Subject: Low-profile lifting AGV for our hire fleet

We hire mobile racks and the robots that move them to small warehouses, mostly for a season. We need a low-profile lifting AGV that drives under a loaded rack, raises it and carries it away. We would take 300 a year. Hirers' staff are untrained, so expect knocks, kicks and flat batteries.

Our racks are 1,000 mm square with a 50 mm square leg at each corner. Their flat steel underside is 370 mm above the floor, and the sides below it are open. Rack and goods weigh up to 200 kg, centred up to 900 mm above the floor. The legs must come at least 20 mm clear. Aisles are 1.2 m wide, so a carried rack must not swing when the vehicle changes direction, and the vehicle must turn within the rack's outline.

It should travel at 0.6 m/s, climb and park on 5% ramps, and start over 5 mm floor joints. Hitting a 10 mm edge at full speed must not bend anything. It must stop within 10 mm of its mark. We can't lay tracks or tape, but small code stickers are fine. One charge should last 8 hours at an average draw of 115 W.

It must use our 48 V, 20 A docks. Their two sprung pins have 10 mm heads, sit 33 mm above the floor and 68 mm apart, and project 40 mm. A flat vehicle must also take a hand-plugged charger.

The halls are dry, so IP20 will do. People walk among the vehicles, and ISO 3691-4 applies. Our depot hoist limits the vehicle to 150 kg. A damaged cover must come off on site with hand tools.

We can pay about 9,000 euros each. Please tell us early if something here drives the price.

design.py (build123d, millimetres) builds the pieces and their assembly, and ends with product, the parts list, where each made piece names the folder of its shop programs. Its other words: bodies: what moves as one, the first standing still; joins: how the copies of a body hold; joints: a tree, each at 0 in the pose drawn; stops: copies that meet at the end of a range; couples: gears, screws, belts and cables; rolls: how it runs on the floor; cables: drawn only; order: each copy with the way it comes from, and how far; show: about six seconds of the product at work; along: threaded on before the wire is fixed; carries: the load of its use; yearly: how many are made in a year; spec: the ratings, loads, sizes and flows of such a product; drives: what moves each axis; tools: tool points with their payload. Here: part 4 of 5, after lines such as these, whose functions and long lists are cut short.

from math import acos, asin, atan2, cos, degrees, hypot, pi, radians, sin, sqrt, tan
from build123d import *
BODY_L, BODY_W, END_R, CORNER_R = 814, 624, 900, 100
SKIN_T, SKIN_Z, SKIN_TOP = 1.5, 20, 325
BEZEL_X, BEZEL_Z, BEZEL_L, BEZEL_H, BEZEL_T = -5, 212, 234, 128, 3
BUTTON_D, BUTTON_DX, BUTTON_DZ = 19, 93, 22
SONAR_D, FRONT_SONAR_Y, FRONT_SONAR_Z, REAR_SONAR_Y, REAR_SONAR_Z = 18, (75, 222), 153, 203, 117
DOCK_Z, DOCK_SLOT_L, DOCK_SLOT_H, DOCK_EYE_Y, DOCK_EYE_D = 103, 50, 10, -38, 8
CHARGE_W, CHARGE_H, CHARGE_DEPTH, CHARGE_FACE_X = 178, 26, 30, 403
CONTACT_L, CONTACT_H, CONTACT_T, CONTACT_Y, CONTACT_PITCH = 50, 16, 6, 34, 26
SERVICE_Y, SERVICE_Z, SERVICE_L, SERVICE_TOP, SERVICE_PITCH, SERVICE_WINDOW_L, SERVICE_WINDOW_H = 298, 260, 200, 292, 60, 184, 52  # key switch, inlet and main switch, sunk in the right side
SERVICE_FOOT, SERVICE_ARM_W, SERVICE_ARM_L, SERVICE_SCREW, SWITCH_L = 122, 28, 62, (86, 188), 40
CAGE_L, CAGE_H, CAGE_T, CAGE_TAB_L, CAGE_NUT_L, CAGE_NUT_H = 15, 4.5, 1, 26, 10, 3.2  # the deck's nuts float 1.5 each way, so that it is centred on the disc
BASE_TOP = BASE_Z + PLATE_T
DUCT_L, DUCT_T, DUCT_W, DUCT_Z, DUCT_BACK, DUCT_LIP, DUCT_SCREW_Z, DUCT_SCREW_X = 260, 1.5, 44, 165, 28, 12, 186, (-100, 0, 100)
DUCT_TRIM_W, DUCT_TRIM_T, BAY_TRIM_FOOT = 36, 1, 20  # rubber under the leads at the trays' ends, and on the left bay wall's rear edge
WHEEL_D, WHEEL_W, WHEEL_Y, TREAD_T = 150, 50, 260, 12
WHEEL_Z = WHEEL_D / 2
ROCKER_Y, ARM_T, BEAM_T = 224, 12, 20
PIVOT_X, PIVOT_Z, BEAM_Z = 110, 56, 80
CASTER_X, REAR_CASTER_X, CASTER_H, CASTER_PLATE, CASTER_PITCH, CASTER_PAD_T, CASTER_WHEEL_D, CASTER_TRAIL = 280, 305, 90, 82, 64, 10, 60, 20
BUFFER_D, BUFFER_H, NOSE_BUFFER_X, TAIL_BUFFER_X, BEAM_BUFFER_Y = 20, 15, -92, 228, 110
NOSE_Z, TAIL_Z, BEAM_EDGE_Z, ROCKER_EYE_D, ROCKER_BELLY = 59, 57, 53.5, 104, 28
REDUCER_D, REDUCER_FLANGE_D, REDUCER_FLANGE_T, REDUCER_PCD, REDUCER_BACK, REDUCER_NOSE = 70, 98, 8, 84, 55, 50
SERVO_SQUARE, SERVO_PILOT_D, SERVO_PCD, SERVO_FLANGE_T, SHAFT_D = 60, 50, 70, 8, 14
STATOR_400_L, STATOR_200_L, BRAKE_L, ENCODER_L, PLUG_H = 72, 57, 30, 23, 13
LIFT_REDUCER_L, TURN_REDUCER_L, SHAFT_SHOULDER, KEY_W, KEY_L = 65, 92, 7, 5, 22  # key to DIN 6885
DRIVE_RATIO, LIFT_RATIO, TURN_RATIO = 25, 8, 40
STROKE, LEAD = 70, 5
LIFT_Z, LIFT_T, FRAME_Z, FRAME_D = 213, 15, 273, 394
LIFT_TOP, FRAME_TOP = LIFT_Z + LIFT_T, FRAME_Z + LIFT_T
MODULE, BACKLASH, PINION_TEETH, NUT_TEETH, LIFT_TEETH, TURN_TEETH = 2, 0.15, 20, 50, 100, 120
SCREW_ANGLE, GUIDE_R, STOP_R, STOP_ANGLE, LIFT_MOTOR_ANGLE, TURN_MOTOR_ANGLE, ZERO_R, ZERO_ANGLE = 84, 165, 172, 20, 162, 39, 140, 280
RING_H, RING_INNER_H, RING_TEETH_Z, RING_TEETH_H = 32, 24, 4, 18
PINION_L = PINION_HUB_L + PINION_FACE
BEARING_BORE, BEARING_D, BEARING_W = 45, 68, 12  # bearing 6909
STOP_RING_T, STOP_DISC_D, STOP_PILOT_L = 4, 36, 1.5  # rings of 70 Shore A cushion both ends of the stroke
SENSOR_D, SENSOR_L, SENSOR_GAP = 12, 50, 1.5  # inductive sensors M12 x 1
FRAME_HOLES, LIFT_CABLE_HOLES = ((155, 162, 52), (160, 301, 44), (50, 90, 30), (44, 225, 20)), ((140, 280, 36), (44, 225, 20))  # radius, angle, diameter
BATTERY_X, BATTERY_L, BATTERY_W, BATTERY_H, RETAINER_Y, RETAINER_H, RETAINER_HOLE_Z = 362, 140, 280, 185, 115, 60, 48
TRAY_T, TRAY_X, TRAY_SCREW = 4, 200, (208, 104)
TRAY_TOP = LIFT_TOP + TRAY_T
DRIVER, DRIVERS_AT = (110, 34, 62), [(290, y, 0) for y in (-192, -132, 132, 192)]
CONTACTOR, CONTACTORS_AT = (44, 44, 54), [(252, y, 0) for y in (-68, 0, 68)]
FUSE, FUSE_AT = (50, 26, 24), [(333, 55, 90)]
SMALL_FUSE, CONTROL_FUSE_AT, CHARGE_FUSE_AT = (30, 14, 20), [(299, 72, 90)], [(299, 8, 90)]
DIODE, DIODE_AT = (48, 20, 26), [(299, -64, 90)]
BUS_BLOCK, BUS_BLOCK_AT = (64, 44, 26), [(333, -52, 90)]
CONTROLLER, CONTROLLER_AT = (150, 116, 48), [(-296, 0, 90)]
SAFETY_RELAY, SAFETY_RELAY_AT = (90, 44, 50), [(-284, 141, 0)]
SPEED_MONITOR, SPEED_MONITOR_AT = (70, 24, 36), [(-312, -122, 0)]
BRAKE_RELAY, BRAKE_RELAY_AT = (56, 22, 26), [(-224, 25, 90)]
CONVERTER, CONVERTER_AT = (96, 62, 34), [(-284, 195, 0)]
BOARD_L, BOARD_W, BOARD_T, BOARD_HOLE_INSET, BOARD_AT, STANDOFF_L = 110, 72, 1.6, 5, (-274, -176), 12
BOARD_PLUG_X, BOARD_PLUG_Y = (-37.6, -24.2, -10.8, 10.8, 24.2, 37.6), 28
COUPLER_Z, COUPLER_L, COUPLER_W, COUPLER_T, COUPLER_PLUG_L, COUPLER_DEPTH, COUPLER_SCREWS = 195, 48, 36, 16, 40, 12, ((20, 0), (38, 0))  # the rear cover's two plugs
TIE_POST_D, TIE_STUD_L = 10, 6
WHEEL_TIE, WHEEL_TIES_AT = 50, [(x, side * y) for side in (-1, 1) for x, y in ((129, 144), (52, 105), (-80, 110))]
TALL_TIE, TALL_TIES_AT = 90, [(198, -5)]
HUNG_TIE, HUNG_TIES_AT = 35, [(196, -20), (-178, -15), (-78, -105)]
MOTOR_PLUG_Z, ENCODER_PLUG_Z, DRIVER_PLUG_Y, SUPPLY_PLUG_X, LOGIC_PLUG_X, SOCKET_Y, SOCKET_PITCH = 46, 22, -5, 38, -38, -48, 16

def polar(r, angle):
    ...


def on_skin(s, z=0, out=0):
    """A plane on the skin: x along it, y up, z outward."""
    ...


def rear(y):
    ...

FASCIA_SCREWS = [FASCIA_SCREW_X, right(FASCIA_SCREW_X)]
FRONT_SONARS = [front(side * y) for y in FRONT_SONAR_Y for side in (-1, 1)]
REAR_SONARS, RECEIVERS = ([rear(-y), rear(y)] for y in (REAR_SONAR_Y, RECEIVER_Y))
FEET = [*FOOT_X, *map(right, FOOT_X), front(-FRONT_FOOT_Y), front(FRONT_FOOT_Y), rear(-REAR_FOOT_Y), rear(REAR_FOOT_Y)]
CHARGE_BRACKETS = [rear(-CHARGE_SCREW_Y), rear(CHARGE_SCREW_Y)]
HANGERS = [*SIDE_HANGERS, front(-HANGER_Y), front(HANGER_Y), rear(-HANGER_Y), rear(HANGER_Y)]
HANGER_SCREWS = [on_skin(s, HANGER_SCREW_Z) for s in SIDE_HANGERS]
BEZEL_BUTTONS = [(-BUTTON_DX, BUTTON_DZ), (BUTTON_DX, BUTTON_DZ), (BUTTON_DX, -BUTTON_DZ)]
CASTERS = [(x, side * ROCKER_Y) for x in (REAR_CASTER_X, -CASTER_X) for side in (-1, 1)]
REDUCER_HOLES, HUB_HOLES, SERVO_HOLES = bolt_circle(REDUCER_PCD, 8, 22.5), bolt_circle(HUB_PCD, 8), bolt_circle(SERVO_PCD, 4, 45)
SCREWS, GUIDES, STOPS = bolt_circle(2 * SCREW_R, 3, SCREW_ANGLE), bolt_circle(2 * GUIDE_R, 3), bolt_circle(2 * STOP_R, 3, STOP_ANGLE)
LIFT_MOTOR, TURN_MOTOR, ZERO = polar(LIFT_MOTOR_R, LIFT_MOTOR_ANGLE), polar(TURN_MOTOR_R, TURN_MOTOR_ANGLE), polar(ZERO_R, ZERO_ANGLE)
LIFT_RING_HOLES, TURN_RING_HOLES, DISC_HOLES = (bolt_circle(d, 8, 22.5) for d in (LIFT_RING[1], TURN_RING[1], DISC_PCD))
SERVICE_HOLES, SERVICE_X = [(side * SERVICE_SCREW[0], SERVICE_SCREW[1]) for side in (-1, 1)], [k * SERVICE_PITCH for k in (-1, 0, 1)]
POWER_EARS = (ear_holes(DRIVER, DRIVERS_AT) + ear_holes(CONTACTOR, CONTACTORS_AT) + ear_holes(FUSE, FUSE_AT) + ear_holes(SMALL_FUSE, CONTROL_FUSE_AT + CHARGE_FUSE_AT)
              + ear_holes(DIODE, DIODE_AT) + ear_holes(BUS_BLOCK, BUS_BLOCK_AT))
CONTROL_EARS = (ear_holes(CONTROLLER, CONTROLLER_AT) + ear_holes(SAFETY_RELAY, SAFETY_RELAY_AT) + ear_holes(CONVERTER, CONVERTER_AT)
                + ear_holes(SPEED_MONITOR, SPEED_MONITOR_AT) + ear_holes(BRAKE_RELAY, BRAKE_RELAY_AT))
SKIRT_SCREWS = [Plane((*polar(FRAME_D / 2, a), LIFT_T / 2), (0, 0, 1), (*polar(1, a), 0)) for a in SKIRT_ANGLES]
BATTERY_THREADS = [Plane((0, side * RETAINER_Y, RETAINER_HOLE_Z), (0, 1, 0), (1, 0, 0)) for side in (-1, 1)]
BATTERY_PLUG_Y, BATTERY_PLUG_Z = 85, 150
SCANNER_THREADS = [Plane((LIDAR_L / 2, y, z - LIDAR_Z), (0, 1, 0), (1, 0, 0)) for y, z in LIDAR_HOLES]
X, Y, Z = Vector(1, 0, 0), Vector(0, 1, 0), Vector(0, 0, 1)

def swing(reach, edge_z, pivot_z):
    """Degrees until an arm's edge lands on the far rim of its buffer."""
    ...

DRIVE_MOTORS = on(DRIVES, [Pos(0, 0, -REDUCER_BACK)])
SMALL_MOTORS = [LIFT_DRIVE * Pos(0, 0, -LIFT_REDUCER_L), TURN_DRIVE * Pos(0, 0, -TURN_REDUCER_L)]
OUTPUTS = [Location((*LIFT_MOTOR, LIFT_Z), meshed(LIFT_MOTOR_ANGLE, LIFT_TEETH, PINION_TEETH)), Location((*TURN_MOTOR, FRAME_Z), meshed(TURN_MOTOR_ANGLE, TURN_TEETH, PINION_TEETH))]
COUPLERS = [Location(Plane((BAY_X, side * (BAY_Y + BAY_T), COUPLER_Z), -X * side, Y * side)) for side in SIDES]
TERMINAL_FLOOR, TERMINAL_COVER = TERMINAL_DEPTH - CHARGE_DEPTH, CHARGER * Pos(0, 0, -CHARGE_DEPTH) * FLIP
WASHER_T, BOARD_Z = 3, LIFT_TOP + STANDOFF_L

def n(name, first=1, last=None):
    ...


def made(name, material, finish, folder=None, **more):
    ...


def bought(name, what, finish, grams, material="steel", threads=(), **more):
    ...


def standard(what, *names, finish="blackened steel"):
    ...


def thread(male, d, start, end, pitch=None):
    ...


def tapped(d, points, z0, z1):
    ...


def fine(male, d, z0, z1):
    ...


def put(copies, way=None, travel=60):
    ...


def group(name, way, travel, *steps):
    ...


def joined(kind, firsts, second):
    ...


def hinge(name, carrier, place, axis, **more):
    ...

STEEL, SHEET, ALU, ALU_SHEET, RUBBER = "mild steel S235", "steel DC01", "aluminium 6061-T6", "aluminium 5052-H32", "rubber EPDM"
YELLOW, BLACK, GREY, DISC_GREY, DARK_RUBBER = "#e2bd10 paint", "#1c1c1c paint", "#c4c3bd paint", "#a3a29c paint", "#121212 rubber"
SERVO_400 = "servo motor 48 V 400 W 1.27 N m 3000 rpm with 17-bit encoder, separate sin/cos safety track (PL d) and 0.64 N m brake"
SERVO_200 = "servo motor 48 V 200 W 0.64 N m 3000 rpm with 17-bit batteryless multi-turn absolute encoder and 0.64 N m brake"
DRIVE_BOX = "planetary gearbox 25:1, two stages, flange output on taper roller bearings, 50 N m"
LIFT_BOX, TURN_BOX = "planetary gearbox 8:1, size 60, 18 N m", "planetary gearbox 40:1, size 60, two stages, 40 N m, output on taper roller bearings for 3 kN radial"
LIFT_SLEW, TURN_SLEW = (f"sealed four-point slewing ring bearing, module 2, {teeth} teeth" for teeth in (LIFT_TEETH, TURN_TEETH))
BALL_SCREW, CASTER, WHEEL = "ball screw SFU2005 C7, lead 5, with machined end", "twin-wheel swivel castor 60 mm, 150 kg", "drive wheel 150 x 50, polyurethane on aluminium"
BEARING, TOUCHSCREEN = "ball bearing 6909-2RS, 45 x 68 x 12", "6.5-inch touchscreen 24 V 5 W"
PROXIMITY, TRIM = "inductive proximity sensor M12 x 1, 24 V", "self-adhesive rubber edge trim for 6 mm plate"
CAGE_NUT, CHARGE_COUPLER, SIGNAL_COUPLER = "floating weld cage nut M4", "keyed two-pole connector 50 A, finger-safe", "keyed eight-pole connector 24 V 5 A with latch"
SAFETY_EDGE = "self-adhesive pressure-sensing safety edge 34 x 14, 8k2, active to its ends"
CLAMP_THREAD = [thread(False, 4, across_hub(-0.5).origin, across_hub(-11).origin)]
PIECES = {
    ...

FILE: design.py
    **made("Turntable disc", ALU, DISC_GREY), **made("Turntable mat", "rubber NBR", DARK_RUBBER), **made("Centre cap", ALU_SHEET, DISC_GREY), **made("Camera window", "acrylic", "clear"),
    **made("Shell", SHEET, YELLOW), **made("Left panel", SHEET, YELLOW), **made("Right panel", SHEET, YELLOW), **made("Brow", SHEET, YELLOW), **made("Rear cover", SHEET, YELLOW), **made("Slot sill", SHEET, YELLOW), **made("Slot roof", SHEET, YELLOW),
    **made("Shell foot", STEEL, YELLOW, "shell_bracket"), **made("Charging block bracket", STEEL, YELLOW, "shell_bracket"), **made("Deck bracket", STEEL, YELLOW),
    **made("Left post", STEEL, "zinc steel"), **made("Right post", STEEL, "zinc steel"), **made("Slot floor", SHEET, BLACK), **made("Slot liner", SHEET, BLACK),
    **made("Fascia", "acrylic", "#0c0c0e plastic"), **made("Deck", ALU_SHEET, GREY), **made("Bezel", ALU_SHEET, "#101010 paint"),
    **made("Kick band", RUBBER, DARK_RUBBER), **made("Rear kick band", RUBBER, DARK_RUBBER),
    **made("Charging block", "acetal (POM)", "black plastic"), **made("Terminal cover", "acetal (POM)", "black plastic"), **made("Charging contact", "copper", "nickel"),
    **made("Scanner bracket", STEEL, BLACK), **made("Service panel", ALU_SHEET, BLACK), **made("Battery bracket", STEEL, "zinc steel"), **made("Cable tray", SHEET, "zinc steel"),
    **made("Power tray", ALU_SHEET, "aluminium"), **made("Control tray", ALU_SHEET, "aluminium"), **made("IO board", "FR4", "green"),
    **bought("Drive motor", SERVO_400, BLACK, 950), **bought("Drive rotor", SERVO_400, "steel", 380), **bought("Drive brake", SERVO_400, "#3a3d42 paint", 340), **bought("Drive encoder", SERVO_400, "black plastic", 70, "PA6"),
    **bought("Servo motor", SERVO_200, BLACK, 680), **bought("Servo rotor", SERVO_200, "steel", 300), **bought("Servo brake", SERVO_200, "#3a3d42 paint", 340), **bought("Servo encoder", SERVO_200, "black plastic", 70, "PA6"),
    **bought("Drive gearbox", DRIVE_BOX, "steel", 1300, threads=tapped(5, SERVO_HOLES, -REDUCER_BACK, 12 - REDUCER_BACK)),
    **bought("Drive gearbox output", DRIVE_BOX, "steel", 950, threads=tapped(5, HUB_HOLES, REDUCER_NOSE, REDUCER_NOSE - 12)),
    **bought("Drive gearbox input", DRIVE_BOX, "steel", 150, threads=CLAMP_THREAD),
    **{name: piece for stem, what, length, grams in (("Lift", LIFT_BOX, LIFT_REDUCER_L, 600), ("Turn", TURN_BOX, TURN_REDUCER_L, 830)) for name, piece in {
        **bought(f"{stem} gearbox", what, "steel", grams, threads=tapped(5, SERVO_HOLES, -length, 12 - length) + tapped(5, SERVO_HOLES, 0, -12)),
        **bought(f"{stem} gearbox output", what, "steel", grams - 400, threads=tapped(5, [(0, 0)], SHAFT_SHOULDER + PINION_L - 1, SHAFT_SHOULDER + PINION_L - 15)),
        **bought(f"{stem} gearbox input", what, "steel", 150, threads=CLAMP_THREAD)}.items()},
    **bought("Wheel hub", WHEEL, "aluminium", 560, "aluminium"), **bought("Wheel tyre", WHEEL, "#c8641e rubber", 310, "polyurethane"),
    **bought("Caster plate", CASTER, "zinc steel", 380), **bought("Caster fork", CASTER, "zinc steel", 330), **bought("Caster wheel", CASTER, "#c8641e rubber", 220, "polyurethane"),
    **bought("Pivot bush", "flanged sintered bronze bush 20 x 24 x 16", "bronze", 18, "bronze"),
    **bought("Buffer", "rubber buffer 20 x 15 with M6 stud", DARK_RUBBER, 12, "rubber", [thread(True, 6, (0, 0, 0), (0, 0, -6))]),
    **bought("Lift ring inner", LIFT_SLEW, "steel", 1550), **bought("Lift ring gear", LIFT_SLEW, "steel", 2250),
    **bought("Turntable ring inner", TURN_SLEW, "steel", 2200), **bought("Turntable ring gear", TURN_SLEW, "steel", 2850, threads=tapped(8, DISC_HOLES, RING_H, RING_H - 18)),
    **bought("Ball screw", BALL_SCREW, "steel", 365, threads=[thread(True, 12, (0, 0, LIFT_T - 1), (0, 0, LIFT_T + 19))]), **bought("Ball nut", BALL_SCREW, "steel", 310),
    **bought("Nut bearing inner", BEARING, "steel", 60), **bought("Nut bearing outer", BEARING, "steel", 70),
    **bought("Housing circlip", "circlip DIN 472 68 x 2.5", "blackened steel", 16, "spring steel", flexible=True),
    **bought("Sleeve circlip", "circlip DIN 471 45 x 1.75", "blackened steel", 8, "spring steel", flexible=True),
    **bought("Ball bushing", "flanged linear ball bushing LMF20LUU", "steel", 260),
    **bought("Key", "parallel key DIN 6885 5 x 5 x 22", "steel", 4),
    **bought("Axle washer", "washer DIN 440 M8", "zinc steel", 13), **bought("Guide washer", "washer DIN 440 M8", "zinc steel", 13), **bought("Pinion washer", "washer DIN 440 M5", "zinc steel", 4),
    **bought("Battery", "LiFePO4 battery pack 48 V 20 Ah with protection board (BMS), thermistor and CAN", "#24487c paint", 11000,
             threads=[thread(False, 5, p.origin, p.origin - p.z_dir * 10) for p in BATTERY_THREADS]),
    **bought("Servo driver", "servo driver 48 V 15 A, 45 A peak, CAN, with 24 V logic supply, soft start, quick-stop input, brake output with its own supply and a release input, and two-channel safe torque off", "#2c2f33 paint", 330, "aluminium"),
    **bought("Contactor", "DC contactor 48 V 100 A, coil 24 V with suppressor, with mirror contact", "black plastic", 190, "PA6"),
    **bought("Main fuse", "fuse holder with 50 A 80 V fuse", "#8c1f1a plastic", 70, "PA6"), **bought("Control fuse", "fuse holder with 7.5 A 80 V fuse", "#8c1f1a plastic", 25, "PA6"),
    **bought("Charge fuse", "fuse holder with 25 A 80 V fuse", "#8c1f1a plastic", 25, "PA6"), **bought("Charge diode", "dual ideal-diode module 80 V 30 A", "aluminium", 55, "aluminium"),
    **bought("Charge socket", CHARGE_COUPLER, "#2456b0 plastic", 40, "PC"), **bought("Charge plug", CHARGE_COUPLER, "#2456b0 plastic", 35, "PC"),
    **bought("Signal socket", SIGNAL_COUPLER, "black plastic", 25, "PA6"), **bought("Signal plug", SIGNAL_COUPLER, "black plastic", 20, "PA6"),
    **bought("Distribution block", "two-pole distribution block 100 A with four 20 A 80 V fuses", "#6f7a86 plastic", 140, "PA6"),
    **bought("Controller", "navigation controller 24 V 20 W with gyroscope, CAN, Ethernet and Wi-Fi", "#55595f paint", 850, "aluminium"),
    **bought("Safety relay", "configurable two-channel safety relay 24 V for stop buttons, 8k2 edges and a scanner, with instant and delayed outputs, contactor feedback and manual reset", "#e0b400 plastic", 260, "PA6"),
    **bought("Speed monitor", "safe speed, direction and ramp monitor 24 V, PL d, for two sin/cos encoders and two safety sensors, with field-select outputs", "#e0b400 plastic", 130, "PA6"),
    **bought("Brake relay", "safe brake relay 24 V 4 A, two force-guided relays that cut both poles, with feedback contacts and suppressor", "#e0b400 plastic", 80, "PA6"),
    **bought("Converter", "DC-DC converter 48 V to 24 V 200 W with fuse", "aluminium", 400, "aluminium"),
    **bought("Laser scanner", "safety laser scanner 270 degrees, PL d, eight field sets with two-channel select inputs, two safety outputs and Ethernet, 24 V 6 W", "#141414 plastic", 650, "aluminium",
             [thread(False, 4, p.origin, p.origin - p.z_dir * 8) for p in SCANNER_THREADS]),
    **bought("Code camera", "code-reading camera with ring light 24 V 3 W", BLACK, 70, "aluminium"), **bought("Speaker", "voice speaker 24 V 5 W", "black plastic", 110, "ABS"),
    **bought("Limit sensor", PROXIMITY + ", PL d, two safety outputs", "nickel", 25, "brass", fine(True, SENSOR_D, 0, -SENSOR_L)),
    # the zero sensor answers to its steel target, and not to the aluminium disc round it
    **bought("Zero sensor", PROXIMITY + ", ferrous only, range 2.5 mm", "nickel", 25, "brass", fine(True, SENSOR_D, 0, -SENSOR_L)),
    **bought("Sensor nut", "lock nut M12 x 1", "nickel", 4, "brass", fine(False, SENSOR_D, 0, 4)),
    **bought("Ultrasonic sensor", "ultrasonic sensor M18 x 1, 24 V", "#efd340 plastic", 20, "PBT", fine(True, SONAR_D, 0, -26)),
    **bought("Ultrasonic sensor nut", "lock nut M18 x 1", "black plastic", 2, "PA6", fine(False, SONAR_D, 0, 4)),
    **bought("Infrared receiver", "infrared docking receiver M12 x 1, 24 V", "#141414 plastic", 12, "PC", fine(True, SENSOR_D, 0, -22)),
    **bought("Docking sensor", "infrared docking sensor module 24 V 1 W, RS-485", "#141414 plastic", 25, "PC"),
    **bought("Foam tape", "double-sided acrylic foam tape 19 x 1", DARK_RUBBER, 10, "foam"),
    **bought("Grommet", "push-in cable grommet 38", DARK_RUBBER, 3, "rubber"),
    **bought("Tray trim", "self-adhesive rubber edge trim for 1.5 mm sheet", DARK_RUBBER, 1, "rubber"),
    **bought("Bay trim", "self-adhesive rubber edge trim for 4 mm plate", DARK_RUBBER, 4, "rubber"),
    **bought("Edge trim", TRIM, DARK_RUBBER, 6, "rubber"), **bought("Wide edge trim", TRIM, DARK_RUBBER, 8, "rubber"), **bought("Short edge trim", TRIM, DARK_RUBBER, 5, "rubber"),
    **bought("Shim", "slotted alignment shim 35 x 30, 0.1 to 2 thick as measured", "stainless steel", 6, "stainless steel"),

    **bought("Nut cage", CAGE_NUT, "zinc steel", 3), **bought("Cage nut", CAGE_NUT, "zinc steel", 2, threads=tapped(4, [(0, 0)], 0, -CAGE_NUT_H)),
    **{name: piece for stem, height in (("Cable post", WHEEL_TIE), ("Tall cable post", TALL_TIE), ("Short cable post", HUNG_TIE)) for name, piece in
       bought(stem, f"cable tie post {height} high with M5 stud", "aluminium", round(height / 5), "aluminium", [thread(True, 5, (0, 0, 0), (0, 0, -TIE_STUD_L))]).items()},
    **bought("Contact sleeve", "brass spacer sleeve 8 x 5.3 x 9", "nickel", 2, "brass"),
    **bought("Antenna", "self-adhesive Wi-Fi patch antenna", "black plastic", 3, "PET"),
    **bought("Display", TOUCHSCREEN, "dark grey plastic", 420, "ABS"), **bought("Display screen", TOUCHSCREEN, "#3f63a8 plastic", 60, "glass"),
    **bought("Push button", "push button 19 mm, 24 V, lit, two contacts", "stainless steel", 25, "stainless steel", fine(True, BUTTON_D, 0, -14)),
    **bought("Emergency stop button", "emergency stop button 19 mm, low head, two break contacts", "#d8604e plastic", 30, "PA6", fine(True, BUTTON_D, 0, -14)),
    **bought("Right emergency stop button", "emergency stop button 19 mm, 32 mm mushroom head, two break contacts", "#c0281e plastic", 35, "PA6", fine(True, BUTTON_D, 0, -14)),
    **bought("Main switch", "battery isolator switch 60 V 63 A", "#c0281e plastic", 120, "PA6", fine(True, BUTTON_D, -TRAY_T, 4)),
    **bought("Brake release switch", "key switch 19 mm, 24 V 3 A, one make and two break contacts", "stainless steel", 35, "stainless steel", fine(True, BUTTON_D, 0, -14)),
    **bought("Charging inlet", "keyed charging socket 19 mm, 60 V 20 A, two poles and a pilot contact", "nickel", 25, "brass", fine(True, BUTTON_D, 0, -14)),
    **bought("Button nut", "lock nut M19 x 1", "nickel", 4, "brass", fine(False, BUTTON_D, 0, 3)),
    **bought("Left light strip", "self-adhesive blue LED strip 24 V 2 W in silicone", "#2a22d8 plastic", 6, "silicone"),
    **bought("Right light strip", "self-adhesive blue LED strip 24 V 2 W in silicone", "#2a22d8 plastic", 6, "silicone"),
    **bought("Front safety edge", SAFETY_EDGE + ", for the front and both flanks", DARK_RUBBER, 630, "rubber"),
    **bought("Rear safety edge", SAFETY_EDGE + ", for the tail and both rear corners", DARK_RUBBER, 280, "rubber"),
    **standard("ISO4762 M3x8", "Board screw", "Dust cap screw"), **standard("ISO4762 M4x8", "Bay wall screw", "Unit screw"),
    **standard("ISO4762 M4x12", "Clamping screw"), **standard("ISO4762 M4x10", "Camera screw", "Speaker screw", "Scanner screw"), **standard("ISO4762 M5x12", "Limit bracket screw", "Tray screw"),
    **standard("ISO4762 M5x16", "Motor screw", "Wheel screw", "Flange screw"), **standard("ISO4762 M5x20", "Housing screw", "Bushing screw"),
    **standard("ISO4762 M5x16", "Contact screw", finish="zinc steel"), **standard("ISO4762 M4x25", "Charging block screw"), **standard("ISO4762 M4x20", "Socket screw"),
    **standard("ISO4017 M6x12", "Keeper screw"), **standard("ISO4762 M6x16", "Caster screw"), **standard("ISO4762 M6x20", "Gearbox screw", "Axle block screw"),
    **standard("ISO4762 M6x35", "Stop post screw", "Ball nut screw"), **standard("ISO4762 M8x20", "Axle screw", "Guide screw"),
    **standard("ISO4762 M8x30", "Ring screw"), **standard("ISO4762 M10x30", "Lift bolt"), **standard("ISO10642 M6x10", "Zero target"),
    **standard("ISO7380 M4x8", "Skirt screw"), **standard("ISO7380 M4x8", "Cover screw", "Deck bracket screw", finish="zinc steel"),
    **standard("ISO7380 M4x12", "Fascia screw", finish="zinc steel"), **standard("ISO10511 M4", "Fascia lock nut", finish="zinc steel"), **standard("ISO10642 M4x16", "Terminal cover screw"),
    **standard("ISO7380 M5x10", "Pinion screw", "Battery screw", "Bracket screw", "Cable tray screw"), **standard("ISO7380 M4x10", "Foot screw"),
    **standard("ISO10642 M3x8", "Centre cap screw", finish=DISC_GREY), **standard("ISO10642 M4x16", "Deck screw", finish=GREY), **standard("ISO10642 M8x25", "Disc screw"),
    **standard("ISO10642 M4x8", "Control tray screw"), **standard("ISO7089 M6", "Axle block washer", finish="zinc steel"), **standard("ISO7089 M10", "Lift washer", finish="zinc steel"),
    **standard("ISO7089 M5", "Contact washer", finish="zinc steel"), **standard("ISO7089 M12", "Spindle washer", finish="zinc steel"), **standard("ISO7040 M12", "Spindle lock nut", finish="zinc steel"), **standard("ISO4032 M4", "Stud nut", finish="zinc steel"),
    **standard("ISO2338 6x20", "Dowel", finish="steel"), **standard("STUD M4x12", "Stud", finish="#101010 paint"), **standard("STANDOFF M3x12", "Standoff", finish="zinc steel"),
}

HANDS = ((1, "left", -1), (2, "right", 1))
CASTER_CARRIERS = ("left rocker", "right rocker", "beam", "beam")


def motor(stem, k):
    return n(f"{stem} motor", k) + n(f"{stem} brake", k) + n(f"{stem} encoder", k)


def gearbox(stem, k=1):
    return n(f"{stem} gearbox", k) + n(f"{stem} gearbox output", k) + n(f"{stem} gearbox input", k)


def share(name, k, count):
    """The k-th set of count copies."""
    return n(name, (k - 1) * count + 1, k * count)


BODIES = {"chassis": ["Base plate-1"]}
for k, hand, _ in HANDS:
    BODIES[f"{hand} rocker"] = [*n("Rocker plate", k), *n("Pivot boss", k), *share("Pivot bush", k, 2), *n("Caster pad", k), *n("Caster plate", k), *share("Caster screw", k, 4),
                                *n("Drive gearbox", k), *share("Gearbox screw", k, 8), *motor("Drive", k), *share("Motor screw", k, 4)]
    BODIES[f"{hand} wheel"] = [*n("Drive gearbox output", k), *n("Wheel hub", k), *n("Wheel tyre", k), *share("Wheel screw", k, 8)]
    BODIES[f"{hand} rotor"] = [*n("Drive rotor", k), *n("Drive gearbox input", k), *n("Clamping screw", k)]
BODIES["beam"] = ["Beam plate-1", "Pivot boss-3", *n("Pivot bush", 5, 6), *n("Caster pad", 3, 4), *n("Caster plate", 3, 4), *n("Caster screw", 9, 16)]
for k in (1, 2, 3, 4):
    BODIES[f"caster swivel {k}"], BODIES[f"caster wheel {k}"] = n("Caster fork", k), n("Caster wheel", k)
BODIES["lift"] = ["Lift frame-1", *n("Ball screw", 1, 3), *n("Spindle washer", 1, 3), *n("Spindle lock nut", 1, 3), *n("Guide shaft", 1, 3), *n("Guide washer", 1, 3), *n("Guide screw", 1, 6),
                  *n("Stop ring", 1, 3), *n("Stop disc", 1, 3), "Skirt-1", *n("Skirt screw", 1, 6), "Turntable ring inner-1", *n("Ring screw", 9, 16), *n("Dowel", 5, 6), "Turn gearbox-1",
                  *n("Flange screw", 5, 8), *motor("Servo", 2), *n("Motor screw", 13, 16), "Zero sensor-1", "Sensor nut-3", "Code camera-2", *n("Camera screw", 3, 4)]
for k in (1, 2, 3):
    BODIES[f"lift nut {k}"] = [*n("Ball nut", k), *n("Nut gear", k), *n("Nut sleeve", k), *n("Nut bearing inner", k), *n("Sleeve circlip", k), *share("Ball nut screw", k, 6)]
BODIES["lift ring"] = ["Lift ring gear-1"]
BODIES["turntable"] = ["Turntable disc-1", "Turntable ring gear-1", *n("Disc screw", 1, 8), *n("Dowel", 7, 8), *n("Zero target"), "Turntable mat-1", "Camera window-1", "Centre cap-1", *n("Centre cap screw", 1, 3)]
for k, stem in ((1, "Lift"), (2, "Turn")):
    BODIES[f"{stem.lower()} pinion"] = [*n("Pinion", k), f"{stem} gearbox output-1", *n("Key", k), *n("Pinion washer", k), *n("Pinion screw", k)]
    BODIES[f"{stem.lower()} rotor"] = [*n("Servo rotor", k), f"{stem} gearbox input-1", *n("Clamping screw", k + 2)]

NOSE_SWING, TAIL_SWING, BEAM_SWING = swing(PIVOT_X - NOSE_BUFFER_X, NOSE_Z, PIVOT_Z), swing(TAIL_BUFFER_X - PIVOT_X, TAIL_Z, PIVOT_Z), swing(BEAM_BUFFER_Y, BEAM_EDGE_Z, BEAM_Z)
# The floor sets the rockers and the beam, between rubber buffers, as the wheels follow it
JOINTS = [
    *[joint for _, hand, side in HANDS for joint in (
        hinge(f"{hand} rocker", "chassis", (PIVOT_X, side * ROCKER_Y, PIVOT_Z), Y, range=[-NOSE_SWING, TAIL_SWING], holds_by="load"),
        hinge(f"{hand} wheel", f"{hand} rocker", (0, side * WHEEL_Y, WHEEL_Z), Y),
        hinge(f"{hand} rotor", f"{hand} rocker", (0, side * (ROCKER_Y - REDUCER_BACK), WHEEL_Z), Y))],
    hinge("beam", "chassis", (-CASTER_X, 0, BEAM_Z), X, range=[-BEAM_SWING, BEAM_SWING], holds_by="load"),
    *[joint for k, (x, y), carrier in zip((1, 2, 3, 4), CASTERS, CASTER_CARRIERS) for joint in (
        hinge(f"caster swivel {k}", carrier, (x, y, CASTER_H - 15), Z),
        hinge(f"caster wheel {k}", f"caster swivel {k}", (x + CASTER_TRAIL, y, CASTER_WHEEL_D / 2), Y))],
    {"name": "lift", "type": "slide", "on": "chassis", "moves": "lift", "at": [0, 0, FRAME_Z], "axis": [0, 0, 1], "range": [0, STROKE]},
    *[hinge(f"lift nut {k}", "chassis", (*p, LIFT_Z - BEARING_W / 2), Z) for k, p in enumerate(SCREWS, 1)],
    hinge("lift ring", "chassis", (0, 0, LIFT_TOP + RING_H / 2), Z),
    hinge("lift pinion", "chassis", (*LIFT_MOTOR, LIFT_Z), Z), hinge("lift rotor", "chassis", (*LIFT_MOTOR, LIFT_Z - LIFT_REDUCER_L), Z),
    hinge("turntable", "lift", (0, 0, FRAME_TOP + RING_H / 2), Z),
    hinge("turn pinion", "lift", (*TURN_MOTOR, FRAME_Z), Z), hinge("turn rotor", "lift", (*TURN_MOTOR, FRAME_Z - TURN_REDUCER_L), Z),
]


def couple(follows, drive, ratio, between, **more):
    return {"follows": follows, "drive": drive, "ratio": ratio, "between": between, **more}


COUPLES = [
    *[couple(f"{hand} rotor", f"{hand} wheel", DRIVE_RATIO, [f"Drive gearbox input-{k}", f"Drive gearbox output-{k}"], unit=True) for k, hand, _ in HANDS],
    couple("lift nut 1", "lift", -360 / LEAD, ["Ball nut-1", "Ball screw-1"], unit=True),
    couple("lift ring", "lift nut 1", -NUT_TEETH / LIFT_TEETH, ["Lift ring gear-1", "Nut gear-1"]),
    *[couple(f"lift nut {k}", "lift ring", -LIFT_TEETH / NUT_TEETH, [f"Nut gear-{k}", "Lift ring gear-1"]) for k in (2, 3)],
    couple("lift pinion", "lift ring", -LIFT_TEETH / PINION_TEETH, ["Pinion-1", "Lift ring gear-1"]),
    couple("lift rotor", "lift pinion", LIFT_RATIO, ["Lift gearbox input-1", "Lift gearbox output-1"], unit=True),
    couple("turn pinion", "turntable", -TURN_TEETH / PINION_TEETH, ["Pinion-2", "Turntable ring gear-1"]),
    couple("turn rotor", "turn pinion", TURN_RATIO, ["Turn gearbox input-1", "Turn gearbox output-1"], unit=True),
]

JOINS = [
    # MIG fillet welds
    *joined("weld", n("Side web", 1, 2) + n("Bulkhead", 1, 2) + n("Keel rib", 1, 2) + n("Beam lug", 1, 2) + n("Bay wall", 1, 2), "Base plate-1"),
    *joined("weld", n("Bulkhead", 1, 2) + ["Corner pad-1", "Corner pad-3"], "Side web-1"), *joined("weld", n("Bulkhead", 1, 2) + ["Corner pad-2", "Corner pad-4"], "Side web-2"),
    *joined("weld", n("Corner pad", 1, 2) + n("Keel rib", 1, 2), "Bulkhead-1"), *joined("weld", n("Corner pad", 3, 4) + n("Bay wall", 1, 2), "Bulkhead-2"),
    *joined("weld", n("Beam lug", 1, 2), "Keel rib-1"), *joined("weld", n("Beam lug", 1, 2), "Keel rib-2"),
    *[j for k in (1, 2) for j in joined("weld", n("Pivot boss", k) + n("Caster pad", k), f"Rocker plate-{k}")], *joined("weld", ["Pivot boss-3", *n("Caster pad", 3, 4)], "Beam plate-1"),
    # TIG stitch welds inside the covers
    *joined("weld", ["Brow-1", "Slot sill-1", "Slot roof-1", "Left panel-1", "Right panel-1", *n("Shell foot", 1, 6)], "Shell-1"),
    *joined("weld", ["Slot roof-1", *n("Deck bracket", 5, 6)], "Brow-1"), *[[f"Slot liner-{k}", f"Slot floor-{k}", "weld"] for k in (1, 2)],
    *joined("weld", n("Shell foot", 7, 8) + n("Charging block bracket", 1, 2) + n("Deck bracket", 7, 8), "Rear cover-1"),
    *[[cage, seat, "weld"] for cage, seat in zip(n("Nut cage", 1, 10), n("Deck bracket", 1, 8) + ["Left post-1", "Right post-1"])],
    *[j for k in (1, 2, 3) for j in (*joined("press", share("Pivot bush", k, 2), f"Pivot boss-{k}"), [f"Nut bearing inner-{k}", f"Nut sleeve-{k}", "press"], [f"Stop ring-{k}", f"Stop disc-{k}", "glue"])],
    *[[f"Stop ring-{k + 3}", f"Stop post-{k}", "glue"] for k in (1, 2, 3)],
    ["Dowel-1", "Corner pad-2", "press"], ["Dowel-2", "Corner pad-3", "press"], *joined("press", n("Dowel", 3, 4), "Lift base-1"),
    *joined("press", n("Dowel", 5, 6), "Lift frame-1"), *joined("press", n("Dowel", 7, 8), "Turntable ring gear-1"),
    # studs and standoffs are self-clinching: the sheet flows into a groove under their heads
    *joined("press", n("Stud", 1, 4), "Bezel-1"), *joined("press", n("Standoff", 1, 6), "Control tray-1"),
    *joined("snap", n("Grommet", 1, 2), "Control tray-1"),
    # each gearbox's own clamping hub grips its motor's shaft
    *[[f"Drive rotor-{k}", f"Drive gearbox input-{k}", "clamp"] for k in (1, 2)], ["Servo rotor-1", "Lift gearbox input-1", "clamp"], ["Servo rotor-2", "Turn gearbox input-1", "clamp"],
    # contact adhesive, and the parts' own adhesive backs
    *joined("glue", ["Front safety edge-1", "Kick band-1"], "Shell-1"),
    *joined("glue", ["Rear safety edge-1", *n("Rear kick band", 1, 2), "Docking sensor-1"], "Rear cover-1"),
    ["Bay trim-1", "Bay wall-1", "glue"], *[[f"Tray trim-{k}", f"Cable tray-{2 - k % 2}", "glue"] for k in (1, 2, 3, 4)],
    ["Short edge trim-1", "Side web-1", "glue"], *joined("glue", ["Wide edge trim-1", "Short edge trim-2"], "Side web-2"), *joined("glue", n("Edge trim", 1, 2), "Bulkhead-1"),
    *joined("glue", n("Slot floor", 1, 2), "Slot sill-1"), *joined("glue", n("Foam tape", 1, 2), "Brow-1"), *joined("glue", n("Foam tape", 1, 2), "Fascia-1"),
    *joined("glue", ["Antenna-1", "Left light strip-1", "Right light strip-1"], "Fascia-1"), ["Camera window-1", "Turntable disc-1", "glue"],
    ["Turntable mat-1", "Turntable disc-1", "glue"],  # a tack adhesive, from which it peels off to reach the disc's screws
]


def clamp_step(k):
    return put(n("Clamping screw", k), Plane((DRIVE_MOTORS + SMALL_MOTORS)[k - 1]).y_dir, 40)


def rocker_steps(k, hand, side):
    out = Y * side
    return [*group(f"{hand} rocker", out, 320,
                   put(n("Rocker plate", k)), put(n("Pivot boss", k), -out), put(n("Caster pad", k), -Z), put(n("Pivot bush", 2 * k - 1), out), put(n("Pivot bush", 2 * k), -out),
                   put(gearbox("Drive", k), -out, 80), put(share("Gearbox screw", k, 8), -out, 25), put(motor("Drive", k) + n("Drive rotor", k), -out), put(share("Motor screw", k, 4), -out, 20), clamp_step(k),
                   put(n("Wheel hub", k) + n("Wheel tyre", k), out), put(share("Wheel screw", k, 8), out, 30)),
            put(n("Axle washer", k), out, 20), put(n("Axle screw", k), out, 30)]


def nut_steps(k):
    """The bearing and its circlip go into the empty housing; the sleeve is then pressed in, with the inner ring backed up from below."""
    return [*group(f"nut unit {k}", -Z, 60, put(n("Nut housing", k)), put(n("Nut bearing inner", k) + n("Nut bearing outer", k), Z, 30), put(n("Housing circlip", k), Z, 30),
                   put(n("Nut sleeve", k), Z, 40), put(n("Sleeve circlip", k), -Z, 20)),
            put(share("Housing screw", k, 4), -Z, 30), put(n("Nut gear", k), Z), put(n("Ball nut", k) + n("Ball screw", k), Z, 140), put(share("Ball nut screw", k, 6), Z, 45)]


def reducer_steps(stem, k):
    return [put(gearbox(stem), -Z), put(share("Flange screw", k, 4), Z, 30), put(motor("Servo", k) + n("Servo rotor", k), -Z), put(share("Motor screw", k + 2, 4), -Z, 20), clamp_step(k + 2),
            put(n("Key", k), (OUTPUTS[k - 1] * Pos(1, 0, 0)).position - OUTPUTS[k - 1].position, 8), put(n("Pinion", k), Z), put(n("Pinion washer", k), Z, 20), put(n("Pinion screw", k), Z, 20)]


def panel_steps(name, nut, stations, first=1, first_nut=1):
    return [step for k, s in enumerate(stations) for step in (put(n(name, first + k), on_skin(s).z_dir, 35), put(n(nut, first_nut + k), -on_skin(s).z_dir, 35))]


def bracket_steps(name, stations, first=1):
    return [put(n(name, first + k), -on_skin(s).z_dir, 30) for k, s in enumerate(stations)]


def cage_steps(first, last):
    return [put(n("Nut cage", k) + n("Cage nut", k), -Z, 10) for k in range(first, last + 1)]


ORDER = [
    put(["Base plate-1"]), put(n("Side web", 1, 2), Z), put(n("Bulkhead", 1, 2), Z, 200), put(n("Corner pad", 1, 4), Z), put(n("Keel rib", 1, 2), Z, 200),
    put(n("Beam lug", 1, 2), Z, 120), put(n("Bay wall", 1, 2), Z, 200), put(n("Buffer", 1, 6), Z, 20),
    put(["Short edge trim-1"], -Y, 15), put(["Wide edge trim-1", "Short edge trim-2"], Y, 15), put(n("Edge trim", 1, 2), X, 15), put(["Bay trim-1"], X, 15),
    *[step for k, _, side in HANDS for step in (put(n("Axle block", k), -Y * side, 90), put(share("Axle block washer", k, 4), -Y * side, 90), put(share("Axle block screw", k, 4), -Y * side, 90))],
    put(["Rocker axle-1"], -Y, 520), {"put": ["Keeper plate-1"], "path": [[0, 0, 40], [0, 80, 0]]}, put(n("Keeper screw", 1, 2), Y, 90),
    *[step for hand in HANDS for step in rocker_steps(*hand)],
    *group("beam", Z, 120, put(["Beam plate-1"]), put(["Pivot boss-3"], -X), put(n("Caster pad", 3, 4), -Z), put(["Pivot bush-5"], X), put(["Pivot bush-6"], -X)),
    put(["Beam pin-1"], X, 90), put(["Keeper plate-2"], Z, 30), put(n("Keeper screw", 3, 4), X, 20),
    *[put(n("Caster plate", k) + n("Caster fork", k) + n("Caster wheel", k), -Z, 100) for k in (1, 2, 3, 4)], put(n("Caster screw", 1, 16), -Z, 20),
    put(n("Cable post", 1, len(WHEEL_TIES_AT)) + ["Tall cable post-1"], Z, 15), put(n("Dowel", 1, 2) + n("Shim", 1, 4), Z, 30),
    *group("lift", Z, 220,
           put(["Lift base-1"]), put(n("Dowel", 3, 4), Z, 30), *reducer_steps("Lift", 1), put(["Lift ring inner-1", "Lift ring gear-1"], Z), put(n("Ring screw", 1, 8), Z, 45),
           *[step for k in (1, 2, 3) for step in nut_steps(k)], put(n("Dust cap", 1, 3), -Z, 70), put(n("Dust cap screw", 1, 6), -Z, 15),
           put(n("Ball bushing", 1, 3), Z, 100), put(n("Bushing screw", 1, 12), Z, 30), put(n("Stop post", 1, 3), Z, 40), put(n("Stop post screw", 1, 3), -Z, 40), put(n("Stop ring", 4, 6), Z, 20),
           put(["Code camera-1"], -Z), put(n("Camera screw", 1, 2), -Z, 20), put(["Limit bracket-1"], -Z), put(n("Limit bracket screw", 1, 2), -Z, 20),
           put(n("Limit sensor", 1, 2), -X, 25), put(n("Sensor nut", 1, 2), -X, 35), put(n("Short cable post", 1, 3), -Z, 15),
           *group("lift frame", Z, 240,
                  put(["Lift frame-1"]), put(n("Dowel", 5, 6), Z, 30), put(n("Guide shaft", 1, 3), -Z), put(n("Guide washer", 1, 3), Z, 20), put(n("Guide screw", 1, 3), Z, 30),
                  *reducer_steps("Turn", 2),
                  # the disc's dowels are pressed into the loose slewing ring, with the anvil under its outer ring, so that the balls carry none of the force
                  *group("turntable ring", Z, 60, put(["Turntable ring gear-1", "Turntable ring inner-1"]), put(n("Dowel", 7, 8), Z, 30)), put(n("Ring screw", 9, 16), Z, 45),
                  put(["Zero sensor-1"], Z), put(["Sensor nut-3"], Z, 40), put(["Code camera-2"], Z), put(n("Camera screw", 3, 4), Z, 20), put(["Skirt-1"], Z, 70),
                  *[put(n("Skirt screw", k), p.z_dir, 15) for k, p in enumerate(SKIRT_SCREWS, 1)]),
           put(n("Spindle washer", 1, 3), Z, 30), put(n("Spindle lock nut", 1, 3), Z, 30), put(n("Stop ring", 1, 3), -Z, 20), put(n("Stop disc", 1, 3), -Z, 20), put(n("Guide screw", 4, 6), -Z, 30)),
    put(n("Lift washer", 1, 4), Z, 10), put(n("Lift bolt", 1, 4), Z, 35),
    put(["Cable tray-1"], -Y), put(n("Cable tray screw", 1, 3), -Y, 20), put(["Cable tray-2"], Y), put(n("Cable tray screw", 4, 6), Y, 20),
    put(n("Tray trim", 1, 2), X, 15), put(n("Tray trim", 3, 4), -X, 15),
    put(["Scanner bracket-1"], Z, 120), put(n("Bracket screw", 1, 2), Z, 20), put(["Laser scanner-1"], -X), put(n("Scanner screw", 1, 4), X, 15),
    put(["Speaker-1"], Z, 120), put(n("Speaker screw", 1, 4), Z, 20),
    put(["Battery-1"], X, 190), put(n("Battery bracket", 1, 2), X), put(n("Battery screw", 1, 2), X, 20), put(n("Bracket screw", 3, 4), Z, 20),
    put(["Charge socket-1", "Charge plug-1"], -Y, 30), put(n("Socket screw", 1, 2), -Y, 25), put(["Signal socket-1", "Signal plug-1"], Y, 30), put(n("Socket screw", 3, 4), Y, 25),
    *group("power tray", Z, 120, put(["Power tray-1"]),
           put(n("Servo driver", 1, 4) + n("Contactor", 1, 3) + ["Main fuse-1", "Control fuse-1", "Charge fuse-1", "Charge diode-1", "Distribution block-1"], Z), put(n("Unit screw", 1, len(POWER_EARS)), Z, 15)),
    put(n("Tray screw", 3, 4) + n("Bay wall screw", 1, 4), Z, 20),
    *group("service panel", Y, 60, put(["Service panel-1"]), put(["Brake release switch-1", "Charging inlet-1"], Y, 45), put(n("Button nut", 5, 6), -Y, 40),
           put(["Main switch-1"], -Y, 40), put(["Button nut-7"], Y, 30)), put(n("Tray screw", 5, 6), Z, 20),
    *group("control tray", Z, 120, put(["Control tray-1"]), put(n("Standoff", 1, 6), -Z, 20), put(n("Grommet", 1, 2), Z, 15), put(["Safety relay-1", "Speed monitor-1", "Brake relay-1", "Converter-1", "IO board-1"], Z),
           put(n("Unit screw", len(POWER_EARS) + 3, len(POWER_EARS + CONTROL_EARS)) + n("Board screw", 1, 6), Z, 15)),
    put(n("Tray screw", 1, 2) + n("Control tray screw", 1, 2), Z, 20), put(["Controller-1"], Z), put(n("Unit screw", len(POWER_EARS) + 1, len(POWER_EARS) + 2), Z, 15),
    *group("left post", Z, 60, put(["Left post-1"]), *cage_steps(9, 9)), *group("right post", Z, 60, put(["Right post-1"]), *cage_steps(10, 10)), put(n("Foot screw", 1, 4), -Z, 20),
    *group("shell", -X, 680,
           put(["Shell-1"]), put(["Brow-1"], -X), put(["Slot sill-1"], X, 260), put(["Slot roof-1"], X, 260),
           *bracket_steps("Shell foot", FEET[:6]), *bracket_steps("Deck bracket", HANGERS[4:6], 5), *cage_steps(5, 6),
           *[step for k in (1, 2) for step in group(f"slot lining {k}", X, 260, put(n("Slot floor", k)), put(n("Slot liner", k), Z))],
           put(["Left panel-1"], Y, 60), put(["Right panel-1"], -Y, 60),
           *[step for k, p in enumerate(HANGER_SCREWS, 1) for step in (*group(f"deck bracket {k}", -p.z_dir, 30, put(n("Deck bracket", k)), *cage_steps(k, k)), put(n("Deck bracket screw", k), p.z_dir, 15))],
           put(n("Foam tape", 1, 2), -X, 160), put(["Fascia-1"], -X, 160), put(["Left light strip-1"], -X - Y, 30), put(["Right light strip-1"], Y - X, 30), put(["Antenna-1"], X, 20),
           *[step for k, s in enumerate(FASCIA_SCREWS, 1) for step in (put(share("Fascia screw", k, 2), on_skin(s).z_dir, 20), put(share("Fascia lock nut", k, 2), -on_skin(s).z_dir, 15))],
           put(["Front safety edge-1"], -Z, 70), put(["Kick band-1"], -Z, 30), put(["Right emergency stop button-1"], Y, 45), put(["Button nut-4"], -Y, 40),
           *group("bezel", -Y, 50, put(["Bezel-1"]), put(n("Stud", 1, 4), -Y, 20), put(n("Push button", 1, 2) + ["Emergency stop button-1"], -Y, 45), put(n("Button nut", 1, 3), Y, 40)),
           put(["Display-1", "Display screen-1"], Y, 40), put(n("Stud nut", 1, 4), Y, 15),
           *panel_steps("Ultrasonic sensor", "Ultrasonic sensor nut", FRONT_SONARS)),
    put(n("Cover screw", 1, 2), -Y, 15), put(n("Cover screw", 3, 4), Y, 15),
    *group("rear cover", X, 170, put(["Rear cover-1"]), *bracket_steps("Shell foot", FEET[6:], 7), *bracket_steps("Charging block bracket", CHARGE_BRACKETS),
           *bracket_steps("Deck bracket", HANGERS[6:], 7), *cage_steps(7, 8),
           *group("charging block", -Z, 40, put(["Charging block-1"]), put(n("Charging contact", 1, 2), X, 20), put(n("Contact sleeve", 1, 4), -X, 25),
                  put(n("Contact washer", 1, 4), -X, 15), put(n("Contact screw", 1, 4), -X, 35), put(["Terminal cover-1"], -X, 20), put(n("Terminal cover screw", 1, 2), -X, 25)),
           put(n("Charging block screw", 1, 2), -Z, 35),
           put(["Rear safety edge-1"], X, 170), put(["Rear kick band-1"], X - Y, 30), put(["Rear kick band-2"], X + Y, 30), put(["Docking sensor-1"], -X, 30),
           *panel_steps("Ultrasonic sensor", "Ultrasonic sensor nut", REAR_SONARS, 5, 5), *panel_steps("Infrared receiver", "Sensor nut", RECEIVERS, 1, 4)),
    put(n("Cover screw", 5, 7), -Y, 15), put(n("Cover screw", 8, 10), Y, 15),
    put(["Deck-1"], Z), put(n("Deck screw", 1, 10), Z, 20),
    *group("disc", Z, 60, put(["Turntable disc-1"]), put(n("Zero target"), -Z, 20)), put(n("Disc screw", 1, 8) + ["Camera window-1"], Z, 35),
    put(["Centre cap-1"], Z, 20), put(n("Centre cap screw", 1, 3), Z, 15), put(["Turntable mat-1"], Z, 20),
]

# ================================================================ cables
# 48 V, 50 A: battery - main fuse - main switch - contactors 3 and 2 in series - distribution block, in 10 mm2; the minus goes straight to the block.
# 48 V, 15 A (45 A peak): the block's four 20 A fuses to the four drivers, in 2 x 2.5 mm2.
# 48 V, 20 A charge, in 6 mm2: left contact - charge plug - contactor 1 - diode - 25 A charge fuse - the battery's side of the main switch; right contact - the block's minus.
#   The charging inlet feeds the diode's second input, so that a flat or switched-off vehicle charges by hand. The diode keeps inlet and contacts dead.
# 48 V, 5 A: the input of contactor 3 - 7.5 A control fuse - converter, and back to the block's minus, in 1.5 mm2.
# 24 V, 8 A: converter to the controller (2 A), the safety relay with speed monitor and scanner (1.2 A), the IO board (1.5 A), the drivers' logic and encoders (0.8 A), the brake relay and the key switch.
# 24 V, 1.2 A for the brakes: converter - brake relay, which cuts plus and minus - a lead of its own from driver to driver - each driver's brake output. No brake opens without the safety relay.
# Drivers 1 to 4 run the left wheel, the turntable, the lift and the right wheel: one lead to each motor with its brake, one to each encoder.
# One trunk carries 24 V, CAN, the quick stop, both channels of safe torque off and the release signal from driver to driver; CAN goes on to the battery's protection board.
# Safety relay in: the scanner's two safety outputs, both stop buttons, key switch, the inlet's pilot, both edges, the speed monitor's two channels,
#   the reset contact of push button 2, all three mirror contacts and the brake relay's feedback.
# Safety relay out: at once, the drivers' quick stop; then two channels of safe torque off, and on leads of their own the coils of contactor 2, contactor 3 and the brake relay.
# Speed monitor in: the safety track of each wheel's encoder and both limit sensors, each on its own lead. Out: two channels to the safety relay, the scanner's field select, and the limits to the IO board.
# A stop (category 1): the drivers ramp down at 1.2 m/s2, within the tyres' grip. At standstill, after 0.6 s at the latest, or at once if the monitor sees the ramp left,
#   torque, 48 V and the brakes' supply are cut. From 0.67 m/s, laden, the ramp takes 0.27 m and the brakes alone 0.26 m; 0.35 m is allowed for.
# The monitor trips the relay if a wheel runs ahead over 0.7 m/s or back over 0.08 m/s, or the two differ by over 0.16 m/s. So flanks and tail close on nothing faster than 0.09 m/s,
#   from which the vehicle stops in 8 of the edges' 11 mm. With the lift up it also trips if the two together run back, since a carried rack overhangs the edges.
# Protective fields, chosen by the monitor from the wheels' measured speeds and the lower limit sensor:
#   over 0.3 m/s, 0.6 m ahead; to 0.3 m/s, 0.2 m ahead; both as wide as the body with the lift down, and as wide as the rack, cut out round its legs, with the lift up;
#   both wheels under 0.08 m/s (docking, turning under a rack, turning the rack), the body's own outline: the edges guard it.
#   With the lift up, that holds only for turns on the spot: the 0.2 m field stays on when the vehicle creeps forward.
# Brake release: the key switch's break contacts make the safety relay hold torque and 48 V off and close the brake relay alone, up to 0.3 m/s;
#   its make contact has the two wheel drivers open their brakes, and the vehicle is pushed by hand.
# Controller: the scanner's Ethernet, both cameras, display, speaker, antenna, CAN, and RS-485 to the IO board, each with its supply in the same lead.
# IO board: both limits, zero sensor and push buttons in; light strips and the coil of contactor 1 out;
# RS-485 and 24 V to the front ultrasonic sensors, and to the rear ones with the docking sensor, which reads the two receivers.
# The shell's leads lie along its skin and end in plugs on top of the control tray; the rear cover's hang in loops to its two plugs on the bay walls.
BEND = 3.25  # radius over diameter
RED, DARK, ORANGE, GREEN, SIGNAL = "#b3231a rubber", DARK_RUBBER, "#e06a10 rubber", "#2f8a3c rubber", "#70757a rubber"


def laid(body, d, way):
    """A lead along these corners, as its points and headings."""
    way = [Vector(p) for p in way]
    legs = [b - a for a, b in zip(way, way[1:])]
    points = [(way[0], legs[0])]
    for corner, a, b in zip(way[1:], legs, legs[1:]):
        reach = BEND * d * tan(radians(a.get_angle(b)) / 2)
        points += [(corner - a.normalized() * reach, a), (corner + b.normalized() * reach, b)]
    points.append((way[-1], legs[-1]))
    kept = [this for this, after in zip(points[1:], points[2:]) if (after[0] - this[0]).length > 2 and (this[0] - way[0]).length > 2]
    return [[body, [round(v, 2) for v in p], [round(v, 4) for v in heading.normalized()]] for p, heading in [points[0], *kept, points[-1]]]


def cable(d, finish, *way, then=None):
    """Tied to the chassis along the way; then a free loop to a body."""
    return {"d": d, "finish": finish, "through": laid("chassis", d, way) + (laid(then[0], d, then[1:]) if then else [])}


def over(a, z, b, *via):
    """Up from one terminal, across at that height and down to another."""
    return [a, (a[0], a[1], z), *[(x, y, z) for x, y in via], (b[0], b[1], z), b]


def rising(z, b, *via):
    return over((*via[0], z), z, b, *via[1:])[1:]


def behind(s, z, depth, along=0):
    """Into the cover from the back of what stands in it."""
    return [on_skin(s, z).from_local_coords((along, 0, -depth - more)) for more in (0, 14)]


def in_tray(lane, d, x_in, z_in, x_out, z_out, layer=0):
    floor = DUCT_Z + DUCT_T + DUCT_TRIM_T + d / 2 + 0.2 + 5 * layer
    return [(x_in, lane, z_in), (x_in, lane, floor), (x_out, lane, floor), (x_out, lane, z_out)]


def driver_front(k, z):
    return (DRIVERS_AT[k - 1][0] - DRIVER[0] / 2 - 3, DRIVERS_AT[k - 1][1], TRAY_TOP + z)


def driver_top(k, dx):
    return (DRIVERS_AT[k - 1][0] + dx, DRIVERS_AT[k - 1][1] + DRIVER_PLUG_Y, TRAY_TOP + DRIVER[2] + 4)


def pole(k, side):
    return (CONTACTORS_AT[k - 1][0], CONTACTORS_AT[k - 1][1] + 11 * side, TRAY_TOP + CONTACTOR[2] + 6)


def coil(k, dz=0):
    return [(CONTACTORS_AT[k - 1][0] - CONTACTOR[0] / 2 - more, CONTACTORS_AT[k - 1][1], TRAY_TOP + 16 + dz) for more in (0, 14)]


def terminal(box, places, dx, dy):
    return (places[0][0] + dx, places[0][1] + dy, TRAY_TOP + box[2] + 6)


def socket(k):
    return (CONTROLLER_AT[0][0] - SOCKET_Y, k * SOCKET_PITCH, TRAY_TOP + CONTROLLER[2] + 4)


def board_plug(side, k):
    return (BOARD_AT[0] + BOARD_PLUG_X[k], BOARD_AT[1] + side * BOARD_PLUG_Y, BOARD_Z + BOARD_T + 7)


def motor_plug(place, z, half_width, length):
    """Into the side of a small servo's plug."""
    return [Plane(place).from_local_coords((SERVO_SQUARE / 2 + PLUG_H / 2, -half_width - more, z - STATOR_200_L)) for more in (length, 0)]


def wheel_cables(k, hand, s):
    motor_face, plug_top = ROCKER_Y - ARM_T / 2 - REDUCER_BACK - STATOR_400_L, WHEEL_Z + SERVO_SQUARE / 2 + PLUG_H
    power, high, low = (0, s * (motor_face + 12), plug_top), TRAY_TOP + MOTOR_PLUG_Z, TRAY_TOP + ENCODER_PLUG_Z
    encoder, track = (Vector(x, s * (motor_face - BRAKE_L - 10), plug_top) for x in (4.5, -4.5))
    fat, thin = BASE_TOP + WHEEL_TIE + 4.1, BASE_TOP + WHEEL_TIE + 2.6
    to_monitor = {-1: [*rising(297, monitor(4, -5), (-246, -109))[::-1], (-246, -109, 140), (-232, -110, thin)],
                  1: [*rising(291, monitor(12, 5), (-245, -96))[::-1], (-245, -96, 140), (-232, -85, thin), (-195, -85, thin), (-195, 110, thin)]}[s]
    return [cable(8, ORANGE, driver_front(3 * k - 2, MOTOR_PLUG_Z), (215, s * 192, high), (170, s * 210, high), (170, s * 210, 126), (170, s * 150, 126), (150, s * 147, fat), (64, s * 136, fat), (64, s * 136, plug_top),
                  then=(f"{hand} rocker", Vector(power) + Z * 4, power)),
            cable(5, GREEN, driver_front(3 * k - 2, ENCODER_PLUG_Z), (220, s * 192, low), (183, s * 208, low), (183, s * 208, 120), (183, s * 170, 120), (52, s * 170, thin), (52, s * 76, thin), (52, s * 76, plug_top),
                  then=(f"{hand} rocker", encoder + Z * 4, encoder)),
            cable(5, GREEN, *to_monitor, (-48, s * 110, thin), (-48, s * 92, plug_top), then=(f"{hand} rocker", track + Z * 4, track))]


def fuse(side):
    return terminal(FUSE, FUSE_AT, 0, 16 * side)


def control_fuse(side):
    return terminal(SMALL_FUSE, CONTROL_FUSE_AT, 0, 9 * side)


def charge_fuse(side):
    return terminal(SMALL_FUSE, CHARGE_FUSE_AT, 0, 9 * side)


def diode(k):
    return terminal(DIODE, DIODE_AT, 0, 16 * k)


def bus(dx, dy):
    return terminal(BUS_BLOCK, BUS_BLOCK_AT, dx, dy)


def relay(dx, dy):
    return terminal(SAFETY_RELAY, SAFETY_RELAY_AT, dx, dy)


def monitor(dx, dy):
    return terminal(SPEED_MONITOR, SPEED_MONITOR_AT, dx, dy)


def brake_relay(dy):
    return terminal(BRAKE_RELAY, BRAKE_RELAY_AT, 0, dy)


def converter(dx, dy):
    return terminal(CONVERTER, CONVERTER_AT, dx, dy)


def switch(dx):
    return (SERVICE_X[2] + dx, SERVICE_Y - TRAY_T - SWITCH_L / 2, SERVICE_Z + SWITCH_L / 2)


def service(k, dx, dz, out):
    """Out of the back of a control on the service panel."""
    return [(SERVICE_X[k] + dx, SERVICE_Y - 32 - more, SERVICE_Z + dz) for more in (0, out)]


def coupler(k, way, dz, out):
    """Out of the end of a socket (way 1) or of its plug (way -1)."""
    return [Plane(COUPLERS[k]).from_local_coords((way * ((COUPLER_L if way > 0 else COUPLER_PLUG_L) + more), dz, COUPLER_T / 2)) for more in (0, out)]


def battery(y):
    return (BATTERY_X + 9, y, BASE_TOP + BATTERY_PLUG_Z)

def charge(side, z):
    return [(CHARGE_FACE_X + TERMINAL_FLOOR - 4.5, side * (CONTACT_Y + CONTACT_PITCH / 2), up) for up in (SKIN_Z + CHARGE_H / 2 + 4, z)]


def panel_back(k):
    x, z = BEZEL_BUTTONS[k]
    return (BEZEL_X + x, 32 + SKIN_T - BEZEL_T - BODY_W / 2, BEZEL_Z + z)


def sonar_link(a, b, z, *via):
    return cable(3, SIGNAL, *behind(a, z, 26, -4), *via, *behind(b, z, 26, 4)[::-1])


def docking_end(y):
    return on_skin(rear(y), DOCK_Z, -SKIN_T - 7).origin


PLUS, MINUS, HIGH, LOW = -12, 12, TRAY_TOP + MOTOR_PLUG_Z, TRAY_TOP + ENCODER_PLUG_Z
HUNG_Z, TALL_Z = LIFT_Z - HUNG_TIE - 0.1, BASE_TOP + TALL_TIE + 2.6
POWER_PLUG, ENCODER_PLUG = (12, 11), (-BRAKE_L - 10, 9)
CAMERA_HOLE, LIMIT_BACK = polar(*LIFT_CABLE_HOLES[1][:2]), GUIDE_R - STOP_DISC_D / 2 - SENSOR_GAP - SENSOR_L
CABLES = [
    # 48 V
    cable(7, RED, *over(battery(95), 290, fuse(1))),
    cable(7, RED, *over(fuse(-1), 304, switch(11), (304, 100), (212, 100))),
    cable(7, RED, *over(switch(-11), 316, pole(3, 1), (196, 128))),
    cable(7, RED, *over(pole(3, -1), 316, pole(2, 1))),
    cable(7, RED, *over(pole(2, -1), 316, bus(PLUS, 22))),
    cable(7, DARK, *over(battery(75), 290, bus(MINUS, 22))),
    *[cable(6, DARK, *over(bus(0, dy), 318, driver_top(k, SUPPLY_PLUG_X), *via)) for k, dy, via in ((1, -12, [(348, -130)]), (2, -24, []), (3, 12, []), (4, 0, [(346, 10), (346, 130)]))],
    cable(4, RED, *over(pole(3, 1), 306, control_fuse(-1))),
    cable(4, RED, control_fuse(1), (*control_fuse(1)[:2], 274), (296, 106, 274), (235, 105, 266), (200, 108, 266), *in_tray(227.5, 4, 110, 266, -150, 288, 1), *rising(288, converter(37, 14), (-200, 222))),
    cable(4, DARK, bus(MINUS, -22), (*bus(MINUS, -22)[:2], 278), (388, -74, 278), (388, 60, 278), (368, 227.5, 240), *in_tray(227.5, 4, 200, 240, -158, 286), (-190, 230, 280), (-215, 189, 286), (*converter(37, -6)[:2], 286), converter(37, -6)),
    # charging
    cable(6, RED, *charge(-1, 70), (378, -100, 70), (378, -156, 70), (222, -156, 70), *coupler(0, -1, 9, 29.5)[::-1]),
    cable(6, DARK, *charge(1, 86), (378, -20, 86), (378, -156, 86), (231, -156, 86), *coupler(0, -1, -9, 20.5)[::-1]),
    cable(6, RED, *coupler(0, 1, 9, 32), (371.5, -155, 298), (345, -104, 302), *rising(312, pole(1, -1), (290, -100))),
    cable(6, DARK, *coupler(0, 1, -9, 40), *rising(286, bus(MINUS, 6), (380, -155), (381, -70))),
    cable(6, RED, *over(pole(1, 1), 313, diode(-1))),
    cable(6, RED, *service(1, 0, 5, 32), (120, 232, 290), (208, 80, 294), *rising(294, diode(0), (210, -34), (275, -38))),
    cable(6, DARK, *service(1, 0, -5, 40), (130, 212, 284), (208, 105, 284), *rising(284, bus(MINUS, 22), (356, 107), (343, 0))),
    cable(6, RED, *over(diode(1), 286, charge_fuse(-1))),
    cable(6, RED, *over(charge_fuse(1), 284, fuse(-1))),
    # 24 V
    cable(4, DARK, *over(converter(-37, -16), 304, relay(-29, 5))),
    cable(4, DARK, *rising(298, converter(-37, -8), (-260, 222))[::-1], *in_tray(236, 4, -150, 298, 171, 312, 1), (*driver_top(4, LOGIC_PLUG_X)[:2], 318), driver_top(4, LOGIC_PLUG_X)),
    cable(3, DARK, *service(0, -3, -5, 24), (-200, 246, 262), *rising(290, converter(-37, 8), (-280, 232))),
    cable(3, SIGNAL, *service(0, 0, 5, 20), (-45, 246, 282), (110, 246, 284), *rising(309, driver_top(4, LOGIC_PLUG_X - 8), (200, 205))),
    cable(4, DARK, *over(converter(-37, 0), 319, socket(1), (-336, 160), (-336, 90))),
    cable(4, DARK, *over(converter(-37, 16), 292, board_plug(1, 0), (-346, 170), (-346, -140))),
    # the brakes' supply
    cable(4, DARK, *over(converter(37, -16), 284, brake_relay(18), (-219, 150), (-219, 90))),
    cable(4, DARK, *rising(286, brake_relay(-18), (-214, -150))[::-1], *in_tray(-230, 4, -180, 286, 190, 312), *rising(318, driver_top(1, LOGIC_PLUG_X - 6), (222, -215))),
    *[cable(4, DARK, *over(driver_top(k, LOGIC_PLUG_X + dx), 322 if k == 2 else 315, driver_top(k + 1, LOGIC_PLUG_X + dx))) for k, dx in ((1, 4), (2, 10), (3, 5))],
    # motors, brakes and encoders
    *[lead for hand in HANDS for lead in wheel_cables(*hand)],
    cable(7, ORANGE, driver_front(3, MOTOR_PLUG_Z), (205, 132, HIGH), *in_tray(206, 7, 146, HIGH, -158, 103), (-158, 165, 103), *motor_plug(SMALL_MOTORS[0], *POWER_PLUG, 45)),
    cable(5, GREEN, driver_front(3, ENCODER_PLUG_Z), (212, 132, LOW), *in_tray(213, 5, 156, LOW, -171, 76), (-171, 165, 76), *motor_plug(SMALL_MOTORS[0], *ENCODER_PLUG, 45)),
    cable(7, ORANGE, driver_front(2, MOTOR_PLUG_Z), (205, -132, HIGH), (146, -208, HIGH), (146, -208, 140), (146, -160, 140), (196, -110, 140), (196, -50, HUNG_Z - 3.5), (196, 0, HUNG_Z - 3.5),
          then=("lift", *motor_plug(SMALL_MOTORS[1], *POWER_PLUG, 5))),
